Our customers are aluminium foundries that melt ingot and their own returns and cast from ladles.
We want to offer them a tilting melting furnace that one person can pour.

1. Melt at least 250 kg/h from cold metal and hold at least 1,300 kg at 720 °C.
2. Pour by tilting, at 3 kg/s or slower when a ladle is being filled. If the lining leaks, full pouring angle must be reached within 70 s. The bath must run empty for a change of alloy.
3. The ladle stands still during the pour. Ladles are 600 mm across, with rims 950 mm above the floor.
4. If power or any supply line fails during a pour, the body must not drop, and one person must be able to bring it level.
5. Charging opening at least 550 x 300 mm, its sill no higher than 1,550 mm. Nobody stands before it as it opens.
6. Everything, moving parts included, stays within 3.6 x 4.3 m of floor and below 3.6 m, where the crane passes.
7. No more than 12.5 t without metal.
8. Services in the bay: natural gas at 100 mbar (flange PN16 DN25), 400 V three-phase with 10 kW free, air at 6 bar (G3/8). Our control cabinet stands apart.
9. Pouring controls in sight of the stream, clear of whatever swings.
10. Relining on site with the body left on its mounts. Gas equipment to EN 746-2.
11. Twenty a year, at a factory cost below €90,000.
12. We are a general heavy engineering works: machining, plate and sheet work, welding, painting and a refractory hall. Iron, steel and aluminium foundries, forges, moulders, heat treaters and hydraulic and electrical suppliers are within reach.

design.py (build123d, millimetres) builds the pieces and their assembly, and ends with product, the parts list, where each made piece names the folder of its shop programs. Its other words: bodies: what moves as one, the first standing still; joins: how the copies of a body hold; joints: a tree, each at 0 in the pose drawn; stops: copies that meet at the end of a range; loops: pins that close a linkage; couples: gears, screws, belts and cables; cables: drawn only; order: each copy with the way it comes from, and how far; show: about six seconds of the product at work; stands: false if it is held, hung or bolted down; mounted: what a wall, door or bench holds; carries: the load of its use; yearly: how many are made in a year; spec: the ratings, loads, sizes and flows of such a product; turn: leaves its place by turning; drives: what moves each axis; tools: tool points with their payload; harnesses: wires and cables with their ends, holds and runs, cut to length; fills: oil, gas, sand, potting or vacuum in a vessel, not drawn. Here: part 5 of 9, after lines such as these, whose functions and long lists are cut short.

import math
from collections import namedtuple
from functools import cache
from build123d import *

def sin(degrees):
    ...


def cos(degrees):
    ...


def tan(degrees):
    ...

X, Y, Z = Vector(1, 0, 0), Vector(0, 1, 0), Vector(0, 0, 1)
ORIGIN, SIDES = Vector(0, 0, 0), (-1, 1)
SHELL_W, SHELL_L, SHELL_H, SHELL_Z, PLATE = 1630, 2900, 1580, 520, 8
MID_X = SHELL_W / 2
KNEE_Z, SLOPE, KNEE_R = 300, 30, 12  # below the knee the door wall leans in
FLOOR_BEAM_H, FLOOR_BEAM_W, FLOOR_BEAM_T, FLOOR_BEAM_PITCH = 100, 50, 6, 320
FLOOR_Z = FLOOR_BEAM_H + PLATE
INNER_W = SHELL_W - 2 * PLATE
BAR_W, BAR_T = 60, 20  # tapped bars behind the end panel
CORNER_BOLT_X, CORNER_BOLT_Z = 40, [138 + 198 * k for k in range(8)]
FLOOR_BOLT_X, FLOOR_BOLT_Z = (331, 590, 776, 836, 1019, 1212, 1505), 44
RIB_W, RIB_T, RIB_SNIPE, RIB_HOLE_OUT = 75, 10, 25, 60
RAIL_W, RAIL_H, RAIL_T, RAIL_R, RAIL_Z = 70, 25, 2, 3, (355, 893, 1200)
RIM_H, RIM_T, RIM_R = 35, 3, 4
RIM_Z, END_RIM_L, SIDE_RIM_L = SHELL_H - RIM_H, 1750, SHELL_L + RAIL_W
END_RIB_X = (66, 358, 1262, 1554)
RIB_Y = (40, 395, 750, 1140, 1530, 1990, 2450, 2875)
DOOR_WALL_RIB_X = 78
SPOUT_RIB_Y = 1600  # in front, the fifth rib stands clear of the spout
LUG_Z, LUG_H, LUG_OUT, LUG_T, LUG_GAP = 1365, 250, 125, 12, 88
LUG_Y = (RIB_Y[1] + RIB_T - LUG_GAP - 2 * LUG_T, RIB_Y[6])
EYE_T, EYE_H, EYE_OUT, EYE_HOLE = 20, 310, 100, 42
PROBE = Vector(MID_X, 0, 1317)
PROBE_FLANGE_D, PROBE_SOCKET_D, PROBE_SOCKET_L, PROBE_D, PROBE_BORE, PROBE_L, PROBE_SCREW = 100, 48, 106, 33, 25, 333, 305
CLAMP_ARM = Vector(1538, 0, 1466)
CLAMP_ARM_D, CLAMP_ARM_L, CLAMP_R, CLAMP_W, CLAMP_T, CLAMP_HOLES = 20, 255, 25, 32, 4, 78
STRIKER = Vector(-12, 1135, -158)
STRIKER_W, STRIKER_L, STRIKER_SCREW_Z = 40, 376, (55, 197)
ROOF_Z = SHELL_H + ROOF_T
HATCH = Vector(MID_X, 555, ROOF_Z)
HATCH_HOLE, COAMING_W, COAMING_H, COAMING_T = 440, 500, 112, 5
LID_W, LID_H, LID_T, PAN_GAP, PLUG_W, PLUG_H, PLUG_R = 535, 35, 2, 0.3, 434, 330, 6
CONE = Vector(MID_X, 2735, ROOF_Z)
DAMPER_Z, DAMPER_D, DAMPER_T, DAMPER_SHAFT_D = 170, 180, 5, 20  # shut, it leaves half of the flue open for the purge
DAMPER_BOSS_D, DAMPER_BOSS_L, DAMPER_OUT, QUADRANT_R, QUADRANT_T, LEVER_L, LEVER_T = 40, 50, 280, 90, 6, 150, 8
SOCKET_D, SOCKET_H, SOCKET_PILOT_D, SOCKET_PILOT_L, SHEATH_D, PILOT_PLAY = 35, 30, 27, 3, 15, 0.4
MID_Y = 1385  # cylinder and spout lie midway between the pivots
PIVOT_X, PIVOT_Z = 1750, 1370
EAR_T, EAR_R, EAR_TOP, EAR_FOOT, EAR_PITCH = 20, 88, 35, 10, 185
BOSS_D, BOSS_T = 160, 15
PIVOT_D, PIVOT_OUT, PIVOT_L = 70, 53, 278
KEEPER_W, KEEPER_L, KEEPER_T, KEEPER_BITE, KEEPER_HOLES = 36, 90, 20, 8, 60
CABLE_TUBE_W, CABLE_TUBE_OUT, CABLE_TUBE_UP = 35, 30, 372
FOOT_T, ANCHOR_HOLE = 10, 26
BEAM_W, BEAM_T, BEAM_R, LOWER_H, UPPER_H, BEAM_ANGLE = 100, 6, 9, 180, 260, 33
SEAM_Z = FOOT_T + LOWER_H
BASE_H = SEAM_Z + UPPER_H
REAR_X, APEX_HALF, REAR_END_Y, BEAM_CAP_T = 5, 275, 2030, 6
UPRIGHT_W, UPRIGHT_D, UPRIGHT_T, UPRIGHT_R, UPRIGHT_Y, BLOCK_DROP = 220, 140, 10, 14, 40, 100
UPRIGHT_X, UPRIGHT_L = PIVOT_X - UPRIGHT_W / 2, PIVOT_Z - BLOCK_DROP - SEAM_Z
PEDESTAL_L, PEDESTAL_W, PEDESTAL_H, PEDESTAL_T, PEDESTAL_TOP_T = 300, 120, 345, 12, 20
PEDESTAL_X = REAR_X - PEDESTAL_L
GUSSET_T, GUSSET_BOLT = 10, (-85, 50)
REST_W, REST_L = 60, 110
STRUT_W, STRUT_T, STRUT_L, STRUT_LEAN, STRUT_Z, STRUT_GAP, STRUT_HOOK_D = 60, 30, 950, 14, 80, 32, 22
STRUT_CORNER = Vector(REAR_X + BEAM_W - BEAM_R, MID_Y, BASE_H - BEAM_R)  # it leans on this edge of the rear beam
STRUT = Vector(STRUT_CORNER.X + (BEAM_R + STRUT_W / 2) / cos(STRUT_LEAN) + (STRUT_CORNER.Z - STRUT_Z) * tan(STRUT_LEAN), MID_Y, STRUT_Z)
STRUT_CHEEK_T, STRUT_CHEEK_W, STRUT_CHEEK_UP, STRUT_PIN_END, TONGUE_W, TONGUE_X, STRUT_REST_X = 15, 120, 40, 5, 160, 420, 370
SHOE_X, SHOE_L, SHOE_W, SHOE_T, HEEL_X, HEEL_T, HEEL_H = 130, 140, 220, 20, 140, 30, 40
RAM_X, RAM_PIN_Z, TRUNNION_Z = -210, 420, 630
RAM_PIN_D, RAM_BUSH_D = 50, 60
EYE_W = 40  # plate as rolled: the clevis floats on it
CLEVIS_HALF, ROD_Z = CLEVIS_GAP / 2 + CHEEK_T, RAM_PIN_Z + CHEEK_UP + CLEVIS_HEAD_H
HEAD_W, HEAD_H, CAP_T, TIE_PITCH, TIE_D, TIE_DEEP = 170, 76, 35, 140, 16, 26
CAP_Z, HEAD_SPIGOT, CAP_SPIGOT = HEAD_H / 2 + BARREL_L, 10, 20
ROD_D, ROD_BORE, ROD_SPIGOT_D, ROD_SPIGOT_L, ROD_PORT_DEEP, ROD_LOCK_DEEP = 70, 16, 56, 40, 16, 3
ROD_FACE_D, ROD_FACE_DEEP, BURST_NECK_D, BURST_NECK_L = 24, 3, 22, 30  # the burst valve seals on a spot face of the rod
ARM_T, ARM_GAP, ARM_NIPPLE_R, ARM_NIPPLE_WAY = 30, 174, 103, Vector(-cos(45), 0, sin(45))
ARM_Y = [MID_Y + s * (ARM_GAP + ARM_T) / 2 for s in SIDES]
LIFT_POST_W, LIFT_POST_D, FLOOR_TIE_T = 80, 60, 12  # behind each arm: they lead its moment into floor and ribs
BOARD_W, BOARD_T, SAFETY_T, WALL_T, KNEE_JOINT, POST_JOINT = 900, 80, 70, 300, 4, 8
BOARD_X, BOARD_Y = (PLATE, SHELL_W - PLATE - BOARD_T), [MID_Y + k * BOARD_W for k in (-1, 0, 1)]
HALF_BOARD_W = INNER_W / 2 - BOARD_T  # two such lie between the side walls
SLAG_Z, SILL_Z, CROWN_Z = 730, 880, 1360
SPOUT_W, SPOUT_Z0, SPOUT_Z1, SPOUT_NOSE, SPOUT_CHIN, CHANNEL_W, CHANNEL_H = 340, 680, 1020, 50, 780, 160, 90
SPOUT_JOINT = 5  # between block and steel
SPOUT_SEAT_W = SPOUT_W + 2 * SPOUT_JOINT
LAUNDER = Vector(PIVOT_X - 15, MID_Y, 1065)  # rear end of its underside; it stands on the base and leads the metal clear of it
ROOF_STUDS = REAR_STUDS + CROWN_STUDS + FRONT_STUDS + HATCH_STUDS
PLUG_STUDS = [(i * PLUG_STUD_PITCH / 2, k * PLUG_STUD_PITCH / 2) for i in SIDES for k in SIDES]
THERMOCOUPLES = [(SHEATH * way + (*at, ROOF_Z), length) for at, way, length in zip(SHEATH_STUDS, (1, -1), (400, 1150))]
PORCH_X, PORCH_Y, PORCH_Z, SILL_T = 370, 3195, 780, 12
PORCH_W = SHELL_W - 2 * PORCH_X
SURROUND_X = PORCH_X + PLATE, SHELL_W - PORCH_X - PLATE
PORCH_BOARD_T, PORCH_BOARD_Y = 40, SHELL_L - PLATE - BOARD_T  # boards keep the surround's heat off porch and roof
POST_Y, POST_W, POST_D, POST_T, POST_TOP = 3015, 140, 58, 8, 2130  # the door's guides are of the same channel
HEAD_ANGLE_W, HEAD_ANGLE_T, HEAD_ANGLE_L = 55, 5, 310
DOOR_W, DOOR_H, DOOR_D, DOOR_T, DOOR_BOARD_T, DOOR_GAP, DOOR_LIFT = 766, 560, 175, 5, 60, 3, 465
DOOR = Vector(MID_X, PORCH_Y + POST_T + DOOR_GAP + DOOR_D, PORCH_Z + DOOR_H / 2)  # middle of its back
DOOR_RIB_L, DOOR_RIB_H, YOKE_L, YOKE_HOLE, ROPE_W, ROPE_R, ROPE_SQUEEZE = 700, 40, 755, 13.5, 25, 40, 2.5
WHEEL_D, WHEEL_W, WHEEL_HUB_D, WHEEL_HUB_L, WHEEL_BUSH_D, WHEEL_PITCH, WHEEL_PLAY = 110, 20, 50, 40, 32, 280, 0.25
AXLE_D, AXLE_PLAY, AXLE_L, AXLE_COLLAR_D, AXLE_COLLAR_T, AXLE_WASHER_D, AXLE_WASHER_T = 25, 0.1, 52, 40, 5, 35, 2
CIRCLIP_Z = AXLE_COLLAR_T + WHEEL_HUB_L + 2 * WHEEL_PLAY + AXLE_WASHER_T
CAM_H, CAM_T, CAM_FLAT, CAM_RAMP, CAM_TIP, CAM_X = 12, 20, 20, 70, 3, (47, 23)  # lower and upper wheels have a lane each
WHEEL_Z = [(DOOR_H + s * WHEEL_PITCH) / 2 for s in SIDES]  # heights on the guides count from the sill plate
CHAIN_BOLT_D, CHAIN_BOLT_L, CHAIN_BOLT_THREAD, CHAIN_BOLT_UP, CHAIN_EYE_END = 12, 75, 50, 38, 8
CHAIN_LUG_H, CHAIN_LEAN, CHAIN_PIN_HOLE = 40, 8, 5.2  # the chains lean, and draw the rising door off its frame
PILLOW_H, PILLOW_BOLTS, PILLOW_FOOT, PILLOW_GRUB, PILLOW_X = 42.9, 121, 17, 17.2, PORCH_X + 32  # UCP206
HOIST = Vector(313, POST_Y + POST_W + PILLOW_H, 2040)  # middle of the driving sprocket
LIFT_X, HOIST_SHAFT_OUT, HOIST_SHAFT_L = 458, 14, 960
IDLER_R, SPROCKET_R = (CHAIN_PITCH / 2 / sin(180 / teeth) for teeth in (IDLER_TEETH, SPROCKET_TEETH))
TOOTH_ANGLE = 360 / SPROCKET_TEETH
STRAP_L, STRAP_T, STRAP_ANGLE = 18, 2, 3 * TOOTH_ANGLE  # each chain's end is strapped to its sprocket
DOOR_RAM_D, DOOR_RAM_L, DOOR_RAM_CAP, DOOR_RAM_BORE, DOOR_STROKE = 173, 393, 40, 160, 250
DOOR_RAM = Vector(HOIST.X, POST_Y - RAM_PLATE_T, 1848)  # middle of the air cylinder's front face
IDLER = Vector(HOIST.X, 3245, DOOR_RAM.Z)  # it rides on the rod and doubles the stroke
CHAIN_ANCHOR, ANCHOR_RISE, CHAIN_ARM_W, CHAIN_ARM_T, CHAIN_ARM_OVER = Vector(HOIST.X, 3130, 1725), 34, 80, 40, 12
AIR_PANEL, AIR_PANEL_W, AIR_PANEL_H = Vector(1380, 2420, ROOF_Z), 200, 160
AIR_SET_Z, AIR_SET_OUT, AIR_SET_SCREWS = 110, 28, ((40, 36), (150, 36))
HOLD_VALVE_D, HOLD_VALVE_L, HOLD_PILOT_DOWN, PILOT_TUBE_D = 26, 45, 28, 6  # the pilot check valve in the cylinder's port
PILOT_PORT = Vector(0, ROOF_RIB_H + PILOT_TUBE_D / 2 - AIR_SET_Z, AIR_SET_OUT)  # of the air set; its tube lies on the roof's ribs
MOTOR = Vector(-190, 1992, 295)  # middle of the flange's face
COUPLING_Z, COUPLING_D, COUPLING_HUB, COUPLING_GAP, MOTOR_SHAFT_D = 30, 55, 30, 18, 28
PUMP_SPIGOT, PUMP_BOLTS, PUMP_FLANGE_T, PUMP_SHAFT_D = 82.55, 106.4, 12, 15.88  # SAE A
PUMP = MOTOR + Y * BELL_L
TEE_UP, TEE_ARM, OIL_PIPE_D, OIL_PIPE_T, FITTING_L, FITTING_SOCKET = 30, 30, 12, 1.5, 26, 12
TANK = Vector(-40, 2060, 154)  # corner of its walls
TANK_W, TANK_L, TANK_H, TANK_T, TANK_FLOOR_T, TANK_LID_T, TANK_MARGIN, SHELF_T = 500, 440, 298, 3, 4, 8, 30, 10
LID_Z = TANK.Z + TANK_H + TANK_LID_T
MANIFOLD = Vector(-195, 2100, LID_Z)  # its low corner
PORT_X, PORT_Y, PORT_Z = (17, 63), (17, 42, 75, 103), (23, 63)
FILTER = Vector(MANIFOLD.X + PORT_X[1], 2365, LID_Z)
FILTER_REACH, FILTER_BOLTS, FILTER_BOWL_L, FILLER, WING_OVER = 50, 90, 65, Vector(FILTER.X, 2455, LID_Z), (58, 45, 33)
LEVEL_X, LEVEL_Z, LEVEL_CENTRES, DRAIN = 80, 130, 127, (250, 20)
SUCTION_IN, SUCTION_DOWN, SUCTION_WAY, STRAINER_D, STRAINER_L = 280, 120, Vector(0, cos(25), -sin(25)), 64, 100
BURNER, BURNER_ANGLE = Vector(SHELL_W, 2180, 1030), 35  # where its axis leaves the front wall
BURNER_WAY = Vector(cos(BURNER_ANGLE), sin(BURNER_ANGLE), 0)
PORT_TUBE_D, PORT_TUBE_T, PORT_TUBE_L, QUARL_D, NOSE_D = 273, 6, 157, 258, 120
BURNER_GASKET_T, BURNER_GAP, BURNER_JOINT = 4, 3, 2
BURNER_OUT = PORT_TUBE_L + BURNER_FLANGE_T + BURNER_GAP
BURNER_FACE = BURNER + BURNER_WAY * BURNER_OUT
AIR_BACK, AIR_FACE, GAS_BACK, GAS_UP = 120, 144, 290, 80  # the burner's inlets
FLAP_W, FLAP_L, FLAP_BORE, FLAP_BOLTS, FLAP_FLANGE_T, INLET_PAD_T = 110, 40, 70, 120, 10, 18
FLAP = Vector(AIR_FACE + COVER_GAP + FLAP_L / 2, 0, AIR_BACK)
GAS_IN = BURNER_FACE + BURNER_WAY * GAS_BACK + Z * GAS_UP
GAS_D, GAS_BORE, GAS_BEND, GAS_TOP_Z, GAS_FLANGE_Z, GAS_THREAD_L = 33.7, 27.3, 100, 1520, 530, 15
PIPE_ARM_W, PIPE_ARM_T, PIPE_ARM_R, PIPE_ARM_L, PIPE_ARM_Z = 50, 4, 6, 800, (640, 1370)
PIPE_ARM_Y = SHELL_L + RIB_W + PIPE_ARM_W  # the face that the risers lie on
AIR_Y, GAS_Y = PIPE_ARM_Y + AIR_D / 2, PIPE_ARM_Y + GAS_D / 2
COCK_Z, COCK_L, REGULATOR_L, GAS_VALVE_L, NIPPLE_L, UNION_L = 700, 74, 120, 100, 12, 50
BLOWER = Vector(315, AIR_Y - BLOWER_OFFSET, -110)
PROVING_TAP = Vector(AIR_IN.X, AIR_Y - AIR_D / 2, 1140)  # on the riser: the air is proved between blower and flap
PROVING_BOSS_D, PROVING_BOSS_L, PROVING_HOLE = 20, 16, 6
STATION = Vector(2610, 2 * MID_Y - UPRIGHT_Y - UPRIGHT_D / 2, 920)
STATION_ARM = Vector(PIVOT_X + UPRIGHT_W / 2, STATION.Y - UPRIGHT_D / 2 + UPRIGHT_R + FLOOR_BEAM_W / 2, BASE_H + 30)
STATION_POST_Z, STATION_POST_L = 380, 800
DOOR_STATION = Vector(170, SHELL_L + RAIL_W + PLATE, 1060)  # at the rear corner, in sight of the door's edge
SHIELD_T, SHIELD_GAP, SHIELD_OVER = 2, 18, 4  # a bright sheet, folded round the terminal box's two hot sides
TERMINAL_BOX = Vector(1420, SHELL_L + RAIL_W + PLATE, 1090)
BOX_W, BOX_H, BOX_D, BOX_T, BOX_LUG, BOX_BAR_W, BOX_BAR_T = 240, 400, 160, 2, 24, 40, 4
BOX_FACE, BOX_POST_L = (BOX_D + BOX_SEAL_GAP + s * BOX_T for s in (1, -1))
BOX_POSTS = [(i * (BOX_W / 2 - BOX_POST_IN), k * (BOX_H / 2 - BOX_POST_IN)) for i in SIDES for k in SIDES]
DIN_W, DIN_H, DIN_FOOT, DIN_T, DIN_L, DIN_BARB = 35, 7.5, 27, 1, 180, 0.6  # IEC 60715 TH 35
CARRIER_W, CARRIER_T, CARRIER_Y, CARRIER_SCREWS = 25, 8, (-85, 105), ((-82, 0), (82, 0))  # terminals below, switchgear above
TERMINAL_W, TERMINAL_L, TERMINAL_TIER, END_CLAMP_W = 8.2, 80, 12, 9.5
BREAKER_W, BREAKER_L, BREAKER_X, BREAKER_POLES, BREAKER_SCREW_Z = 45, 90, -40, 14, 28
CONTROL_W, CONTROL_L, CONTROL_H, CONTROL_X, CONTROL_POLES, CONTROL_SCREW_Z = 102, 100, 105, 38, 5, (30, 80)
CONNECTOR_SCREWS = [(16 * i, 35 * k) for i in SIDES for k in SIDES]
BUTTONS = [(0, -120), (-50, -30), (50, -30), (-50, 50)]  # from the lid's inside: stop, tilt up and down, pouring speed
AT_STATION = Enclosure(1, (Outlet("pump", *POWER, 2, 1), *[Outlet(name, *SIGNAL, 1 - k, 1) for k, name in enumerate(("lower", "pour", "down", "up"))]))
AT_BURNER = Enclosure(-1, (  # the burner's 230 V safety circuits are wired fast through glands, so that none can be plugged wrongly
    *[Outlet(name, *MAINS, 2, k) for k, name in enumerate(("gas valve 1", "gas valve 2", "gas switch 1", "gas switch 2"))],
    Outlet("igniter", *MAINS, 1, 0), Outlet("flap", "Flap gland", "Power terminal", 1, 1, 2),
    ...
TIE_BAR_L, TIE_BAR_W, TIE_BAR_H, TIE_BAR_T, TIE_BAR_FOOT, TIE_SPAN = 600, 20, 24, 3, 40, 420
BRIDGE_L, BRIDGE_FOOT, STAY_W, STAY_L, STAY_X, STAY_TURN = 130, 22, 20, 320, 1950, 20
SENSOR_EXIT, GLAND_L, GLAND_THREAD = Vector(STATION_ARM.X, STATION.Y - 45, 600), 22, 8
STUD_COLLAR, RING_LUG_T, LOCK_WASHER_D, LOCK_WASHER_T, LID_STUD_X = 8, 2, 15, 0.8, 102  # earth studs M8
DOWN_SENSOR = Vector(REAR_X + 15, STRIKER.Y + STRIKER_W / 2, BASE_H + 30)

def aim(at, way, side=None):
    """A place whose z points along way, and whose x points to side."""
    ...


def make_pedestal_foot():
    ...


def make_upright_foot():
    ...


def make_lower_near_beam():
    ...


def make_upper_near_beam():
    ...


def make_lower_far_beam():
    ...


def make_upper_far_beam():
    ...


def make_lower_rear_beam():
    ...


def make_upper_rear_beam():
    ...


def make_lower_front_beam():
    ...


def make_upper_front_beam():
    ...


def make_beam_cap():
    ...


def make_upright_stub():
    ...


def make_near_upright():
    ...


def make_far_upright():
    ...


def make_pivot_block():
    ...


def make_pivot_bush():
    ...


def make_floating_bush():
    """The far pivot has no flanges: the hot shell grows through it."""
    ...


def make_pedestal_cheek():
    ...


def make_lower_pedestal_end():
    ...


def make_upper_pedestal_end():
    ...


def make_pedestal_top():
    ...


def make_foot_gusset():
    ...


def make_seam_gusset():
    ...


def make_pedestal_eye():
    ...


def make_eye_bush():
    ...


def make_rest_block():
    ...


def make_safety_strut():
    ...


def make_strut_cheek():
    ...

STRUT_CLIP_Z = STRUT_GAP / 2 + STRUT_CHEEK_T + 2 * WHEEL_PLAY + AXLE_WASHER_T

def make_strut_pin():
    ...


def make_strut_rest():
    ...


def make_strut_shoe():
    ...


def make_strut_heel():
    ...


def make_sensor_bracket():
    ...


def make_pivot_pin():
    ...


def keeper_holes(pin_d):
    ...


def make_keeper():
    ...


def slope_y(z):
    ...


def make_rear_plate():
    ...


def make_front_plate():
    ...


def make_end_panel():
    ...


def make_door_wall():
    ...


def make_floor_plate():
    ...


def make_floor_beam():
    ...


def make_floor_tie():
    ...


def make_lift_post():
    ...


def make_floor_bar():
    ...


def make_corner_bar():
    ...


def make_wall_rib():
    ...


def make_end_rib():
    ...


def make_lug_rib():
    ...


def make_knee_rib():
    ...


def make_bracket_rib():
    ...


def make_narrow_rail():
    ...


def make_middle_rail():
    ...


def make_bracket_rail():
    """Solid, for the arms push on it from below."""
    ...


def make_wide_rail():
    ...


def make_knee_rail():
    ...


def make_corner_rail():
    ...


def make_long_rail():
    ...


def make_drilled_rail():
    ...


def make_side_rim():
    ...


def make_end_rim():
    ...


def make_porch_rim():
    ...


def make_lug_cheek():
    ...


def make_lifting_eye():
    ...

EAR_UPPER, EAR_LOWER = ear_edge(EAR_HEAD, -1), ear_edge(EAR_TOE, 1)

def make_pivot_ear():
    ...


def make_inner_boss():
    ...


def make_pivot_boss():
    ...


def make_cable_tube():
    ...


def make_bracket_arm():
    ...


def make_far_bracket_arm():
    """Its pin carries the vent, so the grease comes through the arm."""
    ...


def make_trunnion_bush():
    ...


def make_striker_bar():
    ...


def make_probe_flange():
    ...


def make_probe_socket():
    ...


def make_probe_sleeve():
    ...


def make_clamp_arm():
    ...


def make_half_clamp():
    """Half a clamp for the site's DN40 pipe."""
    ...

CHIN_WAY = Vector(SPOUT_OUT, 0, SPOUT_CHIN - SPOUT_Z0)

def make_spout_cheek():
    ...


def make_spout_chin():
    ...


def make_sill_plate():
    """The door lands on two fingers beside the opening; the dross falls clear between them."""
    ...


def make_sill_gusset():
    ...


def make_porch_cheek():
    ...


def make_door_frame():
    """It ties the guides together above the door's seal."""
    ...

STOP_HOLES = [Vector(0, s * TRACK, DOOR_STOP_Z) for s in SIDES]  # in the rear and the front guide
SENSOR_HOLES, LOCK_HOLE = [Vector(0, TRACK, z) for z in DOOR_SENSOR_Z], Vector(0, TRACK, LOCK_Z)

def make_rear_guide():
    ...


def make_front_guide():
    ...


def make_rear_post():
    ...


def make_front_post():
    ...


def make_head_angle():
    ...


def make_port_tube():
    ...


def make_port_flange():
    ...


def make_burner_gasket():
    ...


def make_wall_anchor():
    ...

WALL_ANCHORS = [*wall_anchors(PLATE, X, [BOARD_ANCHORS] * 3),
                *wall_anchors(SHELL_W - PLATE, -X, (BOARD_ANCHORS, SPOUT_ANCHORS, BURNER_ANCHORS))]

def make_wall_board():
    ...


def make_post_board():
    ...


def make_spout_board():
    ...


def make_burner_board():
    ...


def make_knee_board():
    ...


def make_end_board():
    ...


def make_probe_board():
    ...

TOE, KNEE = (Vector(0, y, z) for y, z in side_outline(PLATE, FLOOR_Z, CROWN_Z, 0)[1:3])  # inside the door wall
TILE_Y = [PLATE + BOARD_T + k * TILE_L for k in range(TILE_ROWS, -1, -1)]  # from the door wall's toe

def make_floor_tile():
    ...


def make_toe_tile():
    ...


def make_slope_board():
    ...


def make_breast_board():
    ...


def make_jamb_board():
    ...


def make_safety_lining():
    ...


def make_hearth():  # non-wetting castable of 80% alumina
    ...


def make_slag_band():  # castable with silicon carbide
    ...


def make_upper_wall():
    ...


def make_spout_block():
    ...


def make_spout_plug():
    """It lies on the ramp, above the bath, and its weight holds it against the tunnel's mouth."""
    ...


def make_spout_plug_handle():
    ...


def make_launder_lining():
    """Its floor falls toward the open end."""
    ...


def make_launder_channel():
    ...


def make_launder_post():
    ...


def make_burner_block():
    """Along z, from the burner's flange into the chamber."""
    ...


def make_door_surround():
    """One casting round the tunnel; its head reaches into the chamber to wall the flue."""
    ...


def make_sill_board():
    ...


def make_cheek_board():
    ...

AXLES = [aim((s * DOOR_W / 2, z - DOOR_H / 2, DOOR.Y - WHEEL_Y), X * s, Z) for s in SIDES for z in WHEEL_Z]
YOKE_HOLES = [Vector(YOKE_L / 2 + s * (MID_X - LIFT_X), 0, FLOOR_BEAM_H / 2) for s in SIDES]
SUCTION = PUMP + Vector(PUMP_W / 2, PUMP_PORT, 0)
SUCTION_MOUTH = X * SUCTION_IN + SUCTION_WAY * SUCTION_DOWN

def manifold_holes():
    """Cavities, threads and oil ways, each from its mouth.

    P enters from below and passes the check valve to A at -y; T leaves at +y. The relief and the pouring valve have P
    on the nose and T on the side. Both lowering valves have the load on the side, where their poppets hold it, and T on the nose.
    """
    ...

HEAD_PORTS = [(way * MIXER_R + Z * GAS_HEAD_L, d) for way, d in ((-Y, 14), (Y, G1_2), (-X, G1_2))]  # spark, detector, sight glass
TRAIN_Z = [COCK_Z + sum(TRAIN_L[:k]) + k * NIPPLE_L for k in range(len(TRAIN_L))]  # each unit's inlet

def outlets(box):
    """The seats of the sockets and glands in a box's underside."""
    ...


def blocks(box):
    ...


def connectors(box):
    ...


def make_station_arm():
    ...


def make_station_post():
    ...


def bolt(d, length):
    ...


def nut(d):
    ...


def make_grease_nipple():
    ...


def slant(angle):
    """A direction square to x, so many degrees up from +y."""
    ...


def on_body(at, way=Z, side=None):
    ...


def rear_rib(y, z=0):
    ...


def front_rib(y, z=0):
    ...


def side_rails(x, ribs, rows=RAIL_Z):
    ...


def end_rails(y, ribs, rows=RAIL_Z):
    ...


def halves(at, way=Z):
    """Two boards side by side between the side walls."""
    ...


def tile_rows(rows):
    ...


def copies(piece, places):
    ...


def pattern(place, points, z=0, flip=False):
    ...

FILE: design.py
BODY = Pos(0, 0, SHELL_Z)
REAR, FRONT, END, FAR = -RAIL_W / 2, SHELL_W + RAIL_W / 2, -RAIL_W / 2, SHELL_L + RAIL_W / 2  # the rails' middles
PIVOTS = [Pos(PIVOT_X, 0, PIVOT_Z), Pos(PIVOT_X, 2 * MID_Y, PIVOT_Z) * Rot(180, 0, 0)]  # their y points inward
UPRIGHTS = [MID_Y + s * (MID_Y - UPRIGHT_Y - UPRIGHT_D / 2) for s in SIDES]
PIVOT_SEATS = [aim((PIVOT_X, y + s * UPRIGHT_D / 2, PIVOT_Z), -Y * s) for y in UPRIGHTS for s in SIDES]
LOWER, UPPER = Pos(0, 0, FOOT_T + LOWER_H / 2), Pos(0, 0, SEAM_Z + UPPER_H / 2)
NEAR_BEAM = aim((REAR_X, MID_Y - APEX_HALF), Z, (cos(BEAM_ANGLE), -sin(BEAM_ANGLE)))
REAR_BEAM = aim((REAR_X, MID_Y - APEX_HALF), -Z, Y)
FAR_BEAM = aim((REAR_X + BEAM_W, MID_Y + APEX_HALF + BEAM_W * tan(BEAM_ANGLE)), -Z, (cos(BEAM_ANGLE), sin(BEAM_ANGLE)))
FRONT_BEAM = aim((PIVOT_X, UPRIGHT_Y + UPRIGHT_D), Z, Y)
GUSSETS = [aim((REAR_X, MID_Y + s * PEDESTAL_W / 2), Z * s, X) for s in SIDES]
GUSSET_BOLTS = [(REAR_X + GUSSET_BOLT[0], MID_Y + s * (PEDESTAL_W / 2 + GUSSET_BOLT[1])) for s in SIDES]
LUGS = [on_body((MID_X + s * MID_X, y + LUG_T + LUG_GAP / 2, LUG_Z), Z, X * s) for s in SIDES for y in LUG_Y]
RAM_PIN, RAM = Pos(RAM_X, MID_Y, RAM_PIN_Z), Pos(RAM_X, MID_Y, TRUNNION_Z)
ROD_PORT = Vector(RAM_X, MID_Y, ROD_Z - ROD_SPIGOT_L / 2)
KEEPERS = [*[pivot * aim((keeper_holes(PIVOT_D)[0][0], -BOSS_T, 0), -Y, X) for pivot in PIVOTS],
           RAM_PIN * aim((0, CLEVIS_HALF, keeper_holes(RAM_PIN_D)[0][0]), Y, Z)]
PINS = [*[pivot * aim(-Y * PIVOT_OUT, Y, X) for pivot in PIVOTS], RAM_PIN * aim(Y * (CLEVIS_HALF + KEEPER_T + 10), -Y, Z)]
TRUNNIONS = [RAM * aim(Y * s * (ARM_GAP / 2 + ARM_T), -Y * s, Z) for s in SIDES]
FAR_ARM = RAM * Pos(0, (ARM_GAP + ARM_T) / 2)
FLIP = Rot(180, 0, 0)
PLUG = on_body(HATCH + Z * COAMING_H) * FLIP
WELLS = pattern(BODY, ROOF_STUDS, CROWN_Z) + pattern(PLUG, PLUG_STUDS, PLUG_H, flip=True)
CHEEK_BOARDS = [on_body((x, PORCH_BOARD_Y, PORCH_Z + PORCH_BOARD_T)) for x in (SURROUND_X[0], SURROUND_X[1] - PORCH_BOARD_T)]

DAMPER = on_body(CONE + Z * DAMPER_Z)
LEVER = DAMPER * aim(X * (DAMPER_OUT + QUADRANT_T), X, slant(225))
DOOR_BACK = on_body(DOOR, -Y, X)
CHAIN_X = (LIFT_X, SHELL_W - LIFT_X)
GUIDES = [on_body((MID_X + s * PORCH_W / 2, PORCH_Y + POST_W / 2, PORCH_Z), Z, -X * s) for s in SIDES]
CAMS = [on_body((MID_X + s * (PORCH_W / 2 - x), PORCH_Y + POST_W - POST_T, PORCH_Z + z + lift), Z * up, X * up)
        for s in SIDES for x, z in zip(CAM_X, WHEEL_Z) for lift, up in ((0, 1), (DOOR_LIFT, -1))]
HUBS = [DOOR_BACK * axle * Pos(0, 0, AXLE_COLLAR_T + WHEEL_PLAY) for axle in AXLES]
CIRCLIPS = [*[DOOR_BACK * axle * Pos(0, 0, CIRCLIP_Z) for axle in AXLES], *[aim(STRUT + Y * s * STRUT_CLIP_Z, Y * s) for s in SIDES]]
LOCK = GUIDES[1] * aim(LOCK_HOLE, -X, -Z)
DOOR_STOPS = [guide * aim(at, -X) for guide, at in zip(GUIDES, STOP_HOLES)]  # a welded nut lengthens the web's thread
YOKE = on_body((MID_X - YOKE_L / 2, HOIST.Y + SPROCKET_R - CHAIN_LEAN, PORCH_Z + DOOR_H + FLOOR_BEAM_H / 2))
CHAIN_SEATS = [YOKE * Pos(at) for at in YOKE_HOLES]
POSTS = [on_body((MID_X + s * PORCH_W / 2, POST_Y + POST_W / 2, ROOF_Z), Z, -X * s) for s in SIDES]
PILLOWS = [on_body((x, POST_Y + POST_W, HOIST.Z), Y, Z) for x in (PILLOW_X, SHELL_W - PILLOW_X)]
PILLOW_HOLES = [(s * PILLOW_BOLTS / 2, 0) for s in SIDES]
PILLOW_RINGS = [place * aim(Z * PILLOW_H, Y * s, Z) for place, s in zip(PILLOWS, SIDES)]
HOIST_AXIS, IDLER_AXIS, DOOR_RAM_AXIS = on_body(HOIST, X, Y), on_body(IDLER, X, Y), on_body(DOOR_RAM, Y, Z)
SPROCKETS = [HOIST_AXIS, HOIST_AXIS * Pos(0, 0, CHAIN_X[0] - HOIST.X), HOIST_AXIS * Pos(0, 0, CHAIN_X[1] - HOIST.X) * FLIP]
STRAP_SIDES = (-1, 1, -1)
STRAPS = [place * Rot(0, 0, s * STRAP_ANGLE) * Pos(SPROCKET_R - STRAP_L, 0) for place, s in zip(SPROCKETS, STRAP_SIDES)]
CHAIN_LUG = on_body(CHAIN_ANCHOR, slant(ANCHOR_RISE), X) * Pos(0, 0, CHAIN_EYE_END - CHAIN_LUG_H)
LINKS = [  # on the three sprockets, on the door, on the post
    *[strap * Pos(STRAP_L, 0) * Rot(0, 0, -s * (90 + TOOTH_ANGLE / 2)) for strap, s in zip(STRAPS, STRAP_SIDES)],
    *[seat * aim(Z * CHAIN_BOLT_UP, X, Z) for seat in CHAIN_SEATS],
    on_body(CHAIN_ANCHOR, X, slant(ANCHOR_RISE))]
AIR_SET = on_body(AIR_PANEL + Z * AIR_SET_Z, -Y, X)
HOLD_VALVE = DOOR_RAM_AXIS * Pos(0, 0, -DOOR_RAM_L) * FLIP
AIR_FITTINGS = [HOLD_VALVE * Pos(0, 0, HOLD_VALVE_L), AIR_SET * aim(Z * AIR_SET_OUT, -X)]
PILOT_FITTINGS = [HOLD_VALVE * Pos(-HOLD_PILOT_DOWN, 0, HOLD_VALVE_L), AIR_SET * aim(PILOT_PORT, -X)]
MOTOR_AXIS, PUMP_AXIS, SUCTION_AXIS = aim(MOTOR, Y, -Z), aim(PUMP, Y, Z), aim(SUCTION, X, Z)
MOTOR_HUB = MOTOR_AXIS * Pos(0, 0, COUPLING_Z)
PUMP_HUB = MOTOR_HUB * Pos(0, 0, 2 * COUPLING_HUB + COUPLING_GAP) * Rot(0, 180, 0)
STRAINER = aim(SUCTION + SUCTION_MOUTH + SUCTION_WAY * (FITTING_L - FITTING_SOCKET), SUCTION_WAY, X)
VALVES = Pos(MANIFOLD)
CAVITIES, MANIFOLD_PORTS = ([VALVES * aim(at, -way, Y if way.X else X) for at, way, *_ in mouths] for mouths in manifold_holes()[:2])
OIL_HOSE_ENDS = [MANIFOLD_PORTS[1], aim(ROD_PORT + Y * (ROD_SPIGOT_D / 2 - ROD_FACE_DEEP + BURST_NECK_L), Y)]
LEVEL = aim(TANK + (LEVEL_X, TANK_L, LEVEL_Z + LEVEL_CENTRES / 2), Y, Z)
DRAIN_AXIS = aim(TANK + (TANK_W - DRAIN[0], TANK_L, DRAIN[1]), Y)
DRAIN_SEAT = DRAIN_AXIS * Pos(0, 0, SOCKET_H)
PLUG_SEATS = [RAM * Pos(0, 0, CAP_Z + CAP_T), *MANIFOLD_PORTS[3:6]]
BURNER_AXIS, BLOWER_AXIS = on_body(BURNER_FACE, BURNER_WAY, Z), on_body(BLOWER, X, Y)
FLAP_AXIS = BURNER_AXIS * Pos(FLAP)
FLAP_SEAT, ACTUATOR = BURNER_AXIS * aim((AIR_FACE, 0, AIR_BACK), X, Y), FLAP_AXIS * aim(Y * FLAP_W / 2, Y, Z)
ELECTRODE, DETECTOR, SIGHT_GLASS = (BURNER_AXIS * Pos(at) for at, _ in HEAD_PORTS)
SPINDLE_WAY = ACTUATOR.z_axis.direction
GAS = on_body((GAS_IN.X, GAS_Y, 0))
TIE_BARS = [*[UPPER * FAR_BEAM * Pos(x, BEAM_W / 2, -UPPER_H / 2) * FLIP for x in (300, 1300)],
            on_body((MID_X, SHELL_L, KNEE_Z + 45), Y, X),
            on_body((SHELL_W - PORCH_X + TIE_BAR_L / 2 + 20, PIPE_ARM_Y - PIPE_ARM_W / 2, PIPE_ARM_Z[0] + PIPE_ARM_W / 2)),
            *[on_body((1320, y, ROOF_Z), Z, Y) for y in (1650, 2700)],
            on_body((SHELL_W - PORCH_X, PORCH_Y - 30, 1150), X, -Z), on_body((MID_X, POST_Y - 30, ROOF_Z))]
BOXES = {AT_STATION: aim(STATION + X * BOX_BAR_T, X, Y), AT_BURNER: on_body(TERMINAL_BOX + Y * (SHIELD_T + BOX_BAR_T), Y, -X)}
BOX_SEAT, DOOR_STATION_SEAT = (on_body(at, Y, -X) for at in (TERMINAL_BOX, DOOR_STATION))
BOX_LIDS = [place * Pos(0, 0, BOX_FACE) * FLIP for place in BOXES.values()]
LID_SEATS = [at for place in BOXES.values() for at in pattern(place, BOX_POSTS, BOX_FACE)]
CARRIERS = [place * Pos(0, y, BOX_T) for place in BOXES.values() for y in CARRIER_Y]
CONNECTORS = {box: [place * seat for seat in connectors(box)] for box, place in BOXES.items()}
CONNECTOR_SEATS = [seat * Pos(at) for seats in CONNECTORS.values() for seat in seats for at in CONNECTOR_SCREWS]
CONTACTS = pattern(BOX_LIDS[0], BUTTONS, BOX_T)


def on_rail(box, rail_number, x):
    """x counts toward the connectors."""
    return BOXES[box] * Pos(box.side * x, CARRIER_Y[rail_number], BOX_T + CARRIER_T + DIN_H)


ENTRIES = {outlet: place * seat for box, place in BOXES.items() for outlet, seat in zip(box.outlets, outlets(box))}
TERMINALS = {each: on_rail(box, 0, ((len(blocks(box)) - 1) / 2 - k) * TERMINAL_W) for box in BOXES for k, each in enumerate(blocks(box))}
GEAR = {}  # the places of each kind of socket, gland and terminal
for outlet, number in TERMINALS:
    GEAR.setdefault(outlet.entry, {})[outlet] = ENTRIES[outlet]
    GEAR.setdefault(outlet.terminal, {})[outlet, number] = TERMINALS[outlet, number]
BREAKERS, CONTROL = {box: on_rail(box, 1, BREAKER_X) for box in BOXES}, on_rail(AT_BURNER, 1, CONTROL_X)
BRIDGES = {  # each with the piece that it is welded to
    "beam": ("Upper rear beam", aim((REAR_X + BEAM_W / 2, 1760, BASE_H), Z, (1, -1.5))),
    "rest": ("Upper rear beam", aim((STRUT_CORNER.X - TIE_BAR_W / 2, MID_Y - 120, BASE_H), Z, Y)),
    "apex": ("Upper rear beam", aim((STRUT_CORNER.X - TIE_BAR_W / 2, MID_Y + 160, BASE_H), Z, Y)),
    "span": ("Upper far beam", UPPER * FAR_BEAM * Pos(800, BEAM_W / 2, -UPPER_H / 2) * FLIP),
    "upright": ("Far upright", aim((PIVOT_X + 30, UPRIGHTS[1] - UPRIGHT_D / 2, BASE_H + 30), -Y, X)),
    "riser": ("Station post", aim(STATION + (0, -10, -385), X, slant(60))),
    "tank": ("Tank lid", aim((200, 2150, LID_Z), Z, X)),
    "slope": ("Door wall", on_body((230, slope_y(255), 255), slant(-SLOPE), X)),
    "gusset": ("Sill gusset-2", on_body((SHELL_W - PORCH_X, PORCH_Y - 30, 700), X, -Z)),
    "post": ("Roof plate", on_body((1200, POST_Y - 30, ROOF_Z))),
    "probe": ("Roof plate", on_body((1320, 1180, ROOF_Z), Z, Y)),
    "eaves": ("Roof plate", on_body((1320, 2130, ROOF_Z), Z, Y)),
    **{box: (name, BOXES[box] * aim((box.side * (BOX_T - BOX_W / 2), CARRIER_Y[1], 75), X * box.side, Y))
       for box, name in zip(BOXES, ("Station box", "Terminal box"))},
    "lid": ("Station lid", BOX_LIDS[0] * aim((0, 110, BOX_T), Z, Y)),
    "arm": ("Station arm", aim(STATION_ARM + (260, -FLOOR_BEAM_W / 2, 0), -Y, X)),
    "crown": ("Roof plate", on_body((MID_X + 45, THERMOCOUPLES[1][0].Y, ROOF_Z))),
    "corner": ("Door wall", on_body((230, SHELL_L, 620), Y, Z)),
    "outrigger": ("Station arm", aim(STATION_ARM + (260, 0, FLOOR_BEAM_H / 2), Z, X)),
    "reach": ("Station arm", aim(STATION_ARM + (560, -FLOOR_BEAM_W / 2, 0), -Y, X)),
    "tip": ("Station arm", aim(STATION_ARM + (560, 0, FLOOR_BEAM_H / 2), Z, X))}
STAY = Vector(STAY_X, PIPE_ARM_Y - PIPE_ARM_W + PIPE_ARM_R, PIPE_ARM_Z[0] + PIPE_ARM_W / 2)
STAYS = [on_body(STAY), on_body(STAY + Z * STAY_L) * Rot(0, 0, STAY_TURN) * aim(Y * STAY_W, -Y, X)]  # up, and on to the burner
GLAND = aim(SENSOR_EXIT, X)
EARTH_STUDS = [  # upright, ear, pipe arm, gas flange; in both boxes for the supply, for the lid, and on the lid; the wire leaves along x
    aim((PIVOT_X + 80, UPRIGHTS[1] - UPRIGHT_D / 2, PIVOT_Z - 250), -Y, X + Z),
    aim((PIVOT_X, 2 * MID_Y - EAR_PITCH - EAR_T, PIVOT_Z + 130), -Y, X),
    on_body((STAY_X - 5, PIPE_ARM_Y - PIPE_ARM_W, PIPE_ARM_Z[0]), -Y, -Z), GAS * aim((-42, 0, GAS_FLANGE_Z + 18), Z, -X - Y),
    *[place * aim((box.side * 92, -25, BOX_T), Z, Y) for box, place in BOXES.items()],
    *[place * aim((-box.side * LID_STUD_X, -25, BOX_T), Z, -Y) for box, place in BOXES.items()],
    *[lid * aim((-box.side * LID_STUD_X, 25, BOX_T), Z, Y) for box, lid in zip(BOXES, BOX_LIDS)]]
EARTH_LUGS = [place * Pos(0, 0, STUD_COLLAR + RING_LUG_T) for place in EARTH_STUDS]
UPRIGHT_FEET = [aim((UPRIGHT_X - 10, y + s * (UPRIGHT_D / 2 + 10), FOOT_T / 2), -Z * s, X) for s, y in zip(SIDES, UPRIGHTS)]
PEDESTAL_CHEEKS = [Pos(PEDESTAL_X + PEDESTAL_T, MID_Y + (s * (PEDESTAL_W - PEDESTAL_T) - PEDESTAL_T) / 2, FOOT_T) for s in SIDES]
MIDDLE_RAILS = side_rails(REAR, RIB_Y[2:3]) + side_rails(REAR, RIB_Y[3:4], RAIL_Z[1:]) + side_rails(FRONT, (RIB_Y[2], SPOUT_RIB_Y))
HUB_SCREWS = [hub * aim((d / 2 + 12, 0, COUPLING_HUB / 2), X) for hub, d in ((MOTOR_HUB, MOTOR_SHAFT_D), (PUMP_HUB, PUMP_SHAFT_D))]
PIPE_PORTS = [MANIFOLD_PORTS[0], MANIFOLD_PORTS[2], aim(FILTER + (0, -FILTER_REACH, PORT_Z[0]), -Y)]
PRESSURE_TAPS = [*[GAS * aim((0, 35, z + GAS_VALVE_L / 2), Y, X) for z in TRAIN_Z[2:4]],
                 on_body(PROVING_TAP - Y * PROVING_BOSS_L, -Y, Z)]

if __name__ == "__main__":
    assembly = Compound(children=[
        Pos(REAR_X, MID_Y) * make_pedestal_foot(),  # Pedestal foot-1
        *copies(make_upright_foot(), UPRIGHT_FEET),  # Upright foot
        LOWER * NEAR_BEAM * make_lower_near_beam(),  # Lower near beam-1
        UPPER * NEAR_BEAM * make_upper_near_beam(),  # Upper near beam-1
        LOWER * REAR_BEAM * make_lower_rear_beam(),  # Lower rear beam-1
        UPPER * REAR_BEAM * make_upper_rear_beam(),  # Upper rear beam-1
        LOWER * FAR_BEAM * make_lower_far_beam(),  # Lower far beam-1
        UPPER * FAR_BEAM * make_upper_far_beam(),  # Upper far beam-1
        LOWER * FRONT_BEAM * make_lower_front_beam(),  # Lower front beam-1
        UPPER * FRONT_BEAM * make_upper_front_beam(),  # Upper front beam-1
        Pos(REAR_X, REAR_END_Y, FOOT_T) * make_beam_cap(),  # Beam cap-1
        *copies(make_upright_stub(), [Pos(PIVOT_X, y, FOOT_T) for y in UPRIGHTS]),  # Upright stub
        Pos(PIVOT_X, UPRIGHTS[0], SEAM_Z) * make_near_upright(),  # Near upright-1
        Pos(PIVOT_X, UPRIGHTS[1], SEAM_Z) * make_far_upright(),  # Far upright-1
        *copies(make_pivot_block(), [Pos(PIVOT_X, y, PIVOT_Z) for y in UPRIGHTS]),  # Pivot block
        *copies(make_pivot_bush(), PIVOT_SEATS[:2]),  # Pivot bush
        *copies(make_floating_bush(), PIVOT_SEATS[2:]),  # Floating bush
        *copies(make_pedestal_cheek(), PEDESTAL_CHEEKS),  # Pedestal cheek
        Pos(PEDESTAL_X, MID_Y - PEDESTAL_W / 2, FOOT_T) * make_lower_pedestal_end(),  # Lower pedestal end-1
        Pos(PEDESTAL_X, MID_Y - PEDESTAL_W / 2, SEAM_Z) * make_upper_pedestal_end(),  # Upper pedestal end-1
        Pos(PEDESTAL_X, MID_Y - PEDESTAL_W / 2, PEDESTAL_H - PEDESTAL_TOP_T) * make_pedestal_top(),  # Pedestal top-1
        *copies(make_foot_gusset(), [Pos(0, 0, FOOT_T + GUSSET_T / 2) * place for place in GUSSETS]),  # Foot gusset
        *copies(make_seam_gusset(), [Pos(0, 0, SEAM_Z + s * GUSSET_T / 2) * place for s in SIDES for place in GUSSETS]),  # Seam gusset
        *copies(bolt(16, 45), pattern(Pos(), GUSSET_BOLTS, SEAM_Z + GUSSET_T)),  # Gusset bolt
        *copies(nut(16), pattern(Pos(), GUSSET_BOLTS, SEAM_Z - GUSSET_T, flip=True)),  # Nut M16
        RAM_PIN * make_pedestal_eye(),  # Pedestal eye-1
        RAM_PIN * aim(-Y * EYE_W / 2, Y) * make_eye_bush(),  # Eye bush-1
        Pos(REAR_X + BEAM_R, MID_Y - REST_L / 2, BASE_H) * make_rest_block(),  # Rest block-1
        Pos(DOWN_SENSOR) * make_sensor_bracket(),  # Sensor bracket-1
        aim((LAUNDER.X + FLOOR_BEAM_W / 2, MID_Y, BASE_H), Y, Z) * make_launder_post(),  # Launder post-1
        aim(LAUNDER, X, Z) * make_launder_channel(),  # Launder channel-1
        Pos(LAUNDER) * make_launder_lining(),  # Launder lining-1
        Pos(STATION_ARM) * make_station_arm(),  # Station arm-1
        aim((STATION.X, STATION.Y, STATION_POST_Z), Z, -X) * make_station_post(),  # Station post-1
        *copies(make_strut_cheek(), [Pos(STRUT + Y * s * (STRUT_GAP + STRUT_CHEEK_T) / 2) for s in SIDES]),  # Strut cheek
        Pos(STRUT_REST_X, MID_Y - STRUT_W / 2, FOOT_T) * make_strut_rest(),  # Strut rest-1
        Pos(STRUT) * make_safety_strut(),  # Safety strut-1
        aim(STRUT, Y) * make_strut_pin(),  # Strut pin-1
        *copies(make_pivot_pin(), PINS[:2]),  # Pivot pin
        *copies(make_keeper(), KEEPERS),  # Keeper
        *copies(bolt(10, 30), [place * Pos(0, s * KEEPER_HOLES / 2, KEEPER_T) for place in KEEPERS for s in SIDES]),  # Keeper bolt
        *copies(make_grease_nipple(), [*[place * Pos(0, 0, 12) * FLIP for place in PINS], TRUNNIONS[0] * FLIP]),  # Grease nipple

        BODY * make_rear_plate(),  # Rear plate-1
        on_body(X * (SHELL_W - PLATE)) * make_front_plate(),  # Front plate-1
        BODY * make_end_panel(),  # End panel-1
        on_body(X * MID_X) * make_door_wall(),  # Door wall-1
        on_body((PLATE, PLATE, FLOOR_BEAM_H)) * make_floor_plate(),  # Floor plate-1
        *copies(make_floor_beam(), [on_body((PLATE, MID_Y + k * FLOOR_BEAM_PITCH, FLOOR_BEAM_H / 2)) for k in range(-3, 5)]),  # Floor beam
        on_body((PLATE, PLATE, 0)) * make_floor_bar(),  # Floor bar-1
        *copies(make_floor_tie(), [on_body((PLATE, y - FLOOR_TIE_T / 2, 0)) for y in ARM_Y]),  # Floor tie
        *copies(make_lift_post(), [on_body((PLATE, y - LIFT_POST_W / 2, FLOOR_Z)) for y in ARM_Y]),  # Lift post
        on_body((SHOE_X, MID_Y - SHOE_W / 2, -SHOE_T)) * make_strut_shoe(),  # Strut shoe-1
        on_body((HEEL_X, MID_Y - SHOE_W / 2, -SHOE_T - HEEL_H)) * make_strut_heel(),  # Strut heel-1
        *copies(make_corner_bar(), [on_body((MID_X + s * INNER_W / 2, PLATE + BAR_T / 2, FLOOR_Z), Z, -X * s) for s in SIDES]),  # Corner bar
        *copies(bolt(14, 25), [on_body((x, 0, z), -Y, X) for x in (CORNER_BOLT_X, SHELL_W - CORNER_BOLT_X) for z in CORNER_BOLT_Z]),  # Corner bolt
        *copies(bolt(12, 25), [on_body((x, 0, FLOOR_BOLT_Z), -Y, X) for x in FLOOR_BOLT_X]),  # Floor bolt
        *copies(make_wall_rib(), [*map(rear_rib, (RIB_Y[0], RIB_Y[2], RIB_Y[5])), *map(front_rib, (*RIB_Y[2:4], SPOUT_RIB_Y, RIB_Y[5]))]),  # Wall rib
        *copies(make_lug_rib(), [wall(y) for wall in (rear_rib, front_rib) for y in (RIB_Y[1], RIB_Y[6])]),  # Lug rib
        *copies(make_knee_rib(), [wall(RIB_Y[7], KNEE_Z) for wall in (rear_rib, front_rib)]),  # Knee rib
        *copies(make_knee_rib(), [on_body((MID_X + s * (MID_X - DOOR_WALL_RIB_X - RIB_T / 2), SHELL_L, KNEE_Z), Z, Y) for s in SIDES]),  # Knee rib
        *copies(make_bracket_rib(), [rear_rib(y, RAIL_Z[0]) for y in RIB_Y[3:5]]),  # Bracket rib
        *copies(make_end_rib(), [on_body((x + RIB_T / 2, 0, 0), Z, -Y) for x in END_RIB_X]),  # End rib
        *copies(make_narrow_rail(), side_rails(REAR, RIB_Y[0:2]) + side_rails(FRONT, RIB_Y[1:2])),  # Narrow rail
        *copies(make_middle_rail(), MIDDLE_RAILS),  # Middle rail
        *copies(make_bracket_rail(), side_rails(REAR, RIB_Y[3:4], RAIL_Z[:1])),  # Bracket rail
        *copies(make_wide_rail(), side_rails(REAR, RIB_Y[4:6]) + side_rails(FRONT, (RIB_Y[3], RIB_Y[5]), RAIL_Z[::2])),  # Wide rail
        *copies(make_knee_rail(), side_rails(REAR, RIB_Y[6:7])),  # Knee rail
        *copies(make_corner_rail(), end_rails(END, END_RIB_X[::2]) + end_rails(FAR, (DOOR_WALL_RIB_X, SHELL_W - PORCH_X - RIB_T))),  # Corner rail
        *copies(make_long_rail(), end_rails(END, END_RIB_X[1:2], RAIL_Z[1:])),  # Long rail
        *copies(make_drilled_rail(), end_rails(END, END_RIB_X[1:2], RAIL_Z[:1])),  # Drilled rail
        *copies(make_side_rim(), [on_body((x, 0, RIM_Z + RIM_H / 2), Z, Y) for x in (REAR, FRONT)]),  # Side rim
        on_body((MID_X - END_RIM_L / 2, END, RIM_Z + RIM_H / 2)) * make_end_rim(),  # End rim-1
        *copies(make_porch_rim(), [on_body((x, FAR, RIM_Z + RIM_H / 2)) for x in (0, SHELL_W - PORCH_X)]),  # Porch rim
        *copies(make_lug_cheek(), [lug * Pos(0, s * (LUG_GAP + LUG_T) / 2) for lug in LUGS for s in SIDES]),  # Lug cheek
        *copies(make_lifting_eye(), [lug * Pos(EYE_OUT - EYE_T, 0) for lug in LUGS]),  # Lifting eye
        *copies(make_pivot_ear(), [Pos(PIVOT_X, MID_Y + s * (MID_Y - EAR_T / 2 - y), PIVOT_Z) for s in SIDES for y in (0, EAR_PITCH)]),  # Pivot ear
        *copies(make_pivot_boss(), [pivot * aim(ORIGIN, -Y, X) for pivot in PIVOTS]),  # Pivot boss
        *copies(make_inner_boss(), [pivot * aim(Y * (EAR_T + y), Y) for pivot in PIVOTS for y in (0, EAR_PITCH)]),  # Inner boss
        PIVOTS[0] * Rot(0, -EAR_UPPER, 0) * aim((EAR_R + CABLE_TUBE_W / 2, -CABLE_TUBE_OUT, CABLE_TUBE_UP), Y, X) * make_cable_tube(),  # Cable tube-1
        RAM * Pos(0, -(ARM_GAP + ARM_T) / 2) * make_bracket_arm(),  # Bracket arm-1
        FAR_ARM * make_far_bracket_arm(),  # Far bracket arm-1
        FAR_ARM * aim(ARM_NIPPLE_WAY * ARM_NIPPLE_R, ARM_NIPPLE_WAY) * make_grease_nipple(),  # Grease nipple-5
        *copies(make_trunnion_bush(), [RAM * aim(Y * s * ARM_GAP / 2, Y * s, ARM_NIPPLE_WAY) for s in SIDES]),  # Trunnion bush
        on_body(STRIKER) * make_striker_bar(),  # Striker bar-1
        *copies(bolt(6, 10), [on_body(STRIKER + (0, STRIKER_W / 2, z), -X) for z in STRIKER_SCREW_Z]),  # Striker screw
        on_body(PROBE, -Y) * make_probe_flange(),  # Probe flange-1
        on_body(PROBE - Y * PLATE, -Y) * make_probe_socket(),  # Probe socket-1
        on_body(PROBE - Y * PLATE, -Y, Z) * make_probe_sleeve(),  # Probe sleeve-1
        on_body(PROBE + (0, -PROBE_SCREW, PROBE_D / 2)) * bolt(6, 10),  # Probe screw-1
        on_body(CLAMP_ARM, -Y) * make_clamp_arm(),  # Clamp arm-1

        on_body(CLAMP_ARM - Y * (CLAMP_ARM_L + CLAMP_R + CLAMP_T)) * make_half_clamp(),  # Half clamp-1
        *copies(make_spout_cheek(), [on_body((SHELL_W, MID_Y + s * (SPOUT_SEAT_W + PLATE) / 2, SPOUT_Z0)) for s in SIDES]),  # Spout cheek
        on_body((SHELL_W, MID_Y + SPOUT_SEAT_W / 2, SPOUT_Z0 - SPOUT_JOINT), Y.cross(CHIN_WAY), CHIN_WAY) * make_spout_chin(),  # Spout chin-1
        on_body((PORCH_X, SHELL_L, PORCH_Z - SILL_T)) * make_sill_plate(),  # Sill plate-1
        *copies(make_sill_gusset(), [on_body((x, SHELL_L, KNEE_Z)) for x in (PORCH_X, SHELL_W - PORCH_X - RIB_T)]),  # Sill gusset
        *copies(make_porch_cheek(), [on_body((x, SHELL_L, PORCH_Z)) for x in (PORCH_X, SHELL_W - PORCH_X - PLATE)]),  # Porch cheek
        on_body((MID_X, PORCH_Y, PORCH_Z)) * make_door_frame(),  # Door frame-1
        GUIDES[0] * make_rear_guide(),  # Rear guide-1
        GUIDES[1] * make_front_guide(),  # Front guide-1
        POSTS[0] * make_rear_post(),  # Rear post-1
        POSTS[1] * make_front_post(),  # Front post-1
        *copies(make_head_angle(), [on_body((MID_X + s * PORCH_W / 2, POST_Y + HEAD_ANGLE_L / 2, POST_TOP), Z, -X * s) for s in SIDES]),  # Head angle
        on_body(BURNER, BURNER_WAY, Z) * make_port_tube(),  # Port tube-1
        BURNER_AXIS * Pos(0, 0, PORT_TUBE_L - BURNER_OUT) * make_port_flange(),  # Port flange-1
        BURNER_AXIS * Pos(0, 0, -BURNER_GAP) * make_burner_gasket(),  # Burner gasket-1

        *copies(make_wall_anchor(), [BODY * place for place in WALL_ANCHORS]),  # Wall anchor
        *copies(make_wall_board(), pattern(BODY, [(BOARD_X[0], BOARD_Y[0]), (BOARD_X[0], BOARD_Y[2]), (BOARD_X[1], BOARD_Y[0])])),  # Wall board
        BODY * make_post_board(),  # Post board-1
        BODY * make_spout_board(),  # Spout board-1
        BODY * make_burner_board(),  # Burner board-1
        *copies(make_knee_board(), [on_body(X * x) for x in BOARD_X]),  # Knee board
        *copies(make_end_board(), [on_body((MID_X + x, PLATE, FLOOR_Z)) for x in (-HALF_BOARD_W, BOARD_W / 2)]),  # End board
        BODY * make_probe_board(),  # Probe board-1
        *copies(make_floor_tile(), tile_rows(TILE_Y[1:])),  # Floor tile
        *copies(make_toe_tile(), tile_rows(TILE_Y[:1])),  # Toe tile
        *copies(make_slope_board(), halves(TOE, slant(180 - SLOPE))),  # Slope board
        *copies(make_breast_board(), halves(KNEE + Z * KNEE_JOINT, -Y)),  # Breast board
        *copies(make_jamb_board(), [on_body((x, KNEE.Y - BOARD_T, PORCH_Z)) for x in (PLATE + BOARD_T, SURROUND_X[1])]),  # Jamb board
        BODY * make_safety_lining(),  # Safety lining-1
        BODY * make_hearth(),  # Hearth-1
        BODY * make_slag_band(),  # Slag band-1
        BODY * make_upper_wall(),  # Upper wall-1
        Pos(PIVOT_X, MID_Y, PIVOT_Z) * make_spout_block(),  # Spout block-1
        Pos(PIVOT_X, MID_Y, PIVOT_Z) * make_spout_plug(),  # Spout plug-1
        Pos(PIVOT_X, MID_Y, PIVOT_Z) * make_spout_plug_handle(),  # Spout plug handle-1
        on_body(BURNER_FACE, -BURNER_WAY, -Z) * make_burner_block(),  # Burner block-1
        on_body((MID_X, PORCH_Y, PORCH_Z)) * make_door_surround(),  # Door surround-1
        on_body((SURROUND_X[0], PORCH_BOARD_Y, PORCH_Z)) * make_sill_board(),  # Sill board-1
        *copies(make_cheek_board(), CHEEK_BOARDS),  # Cheek board
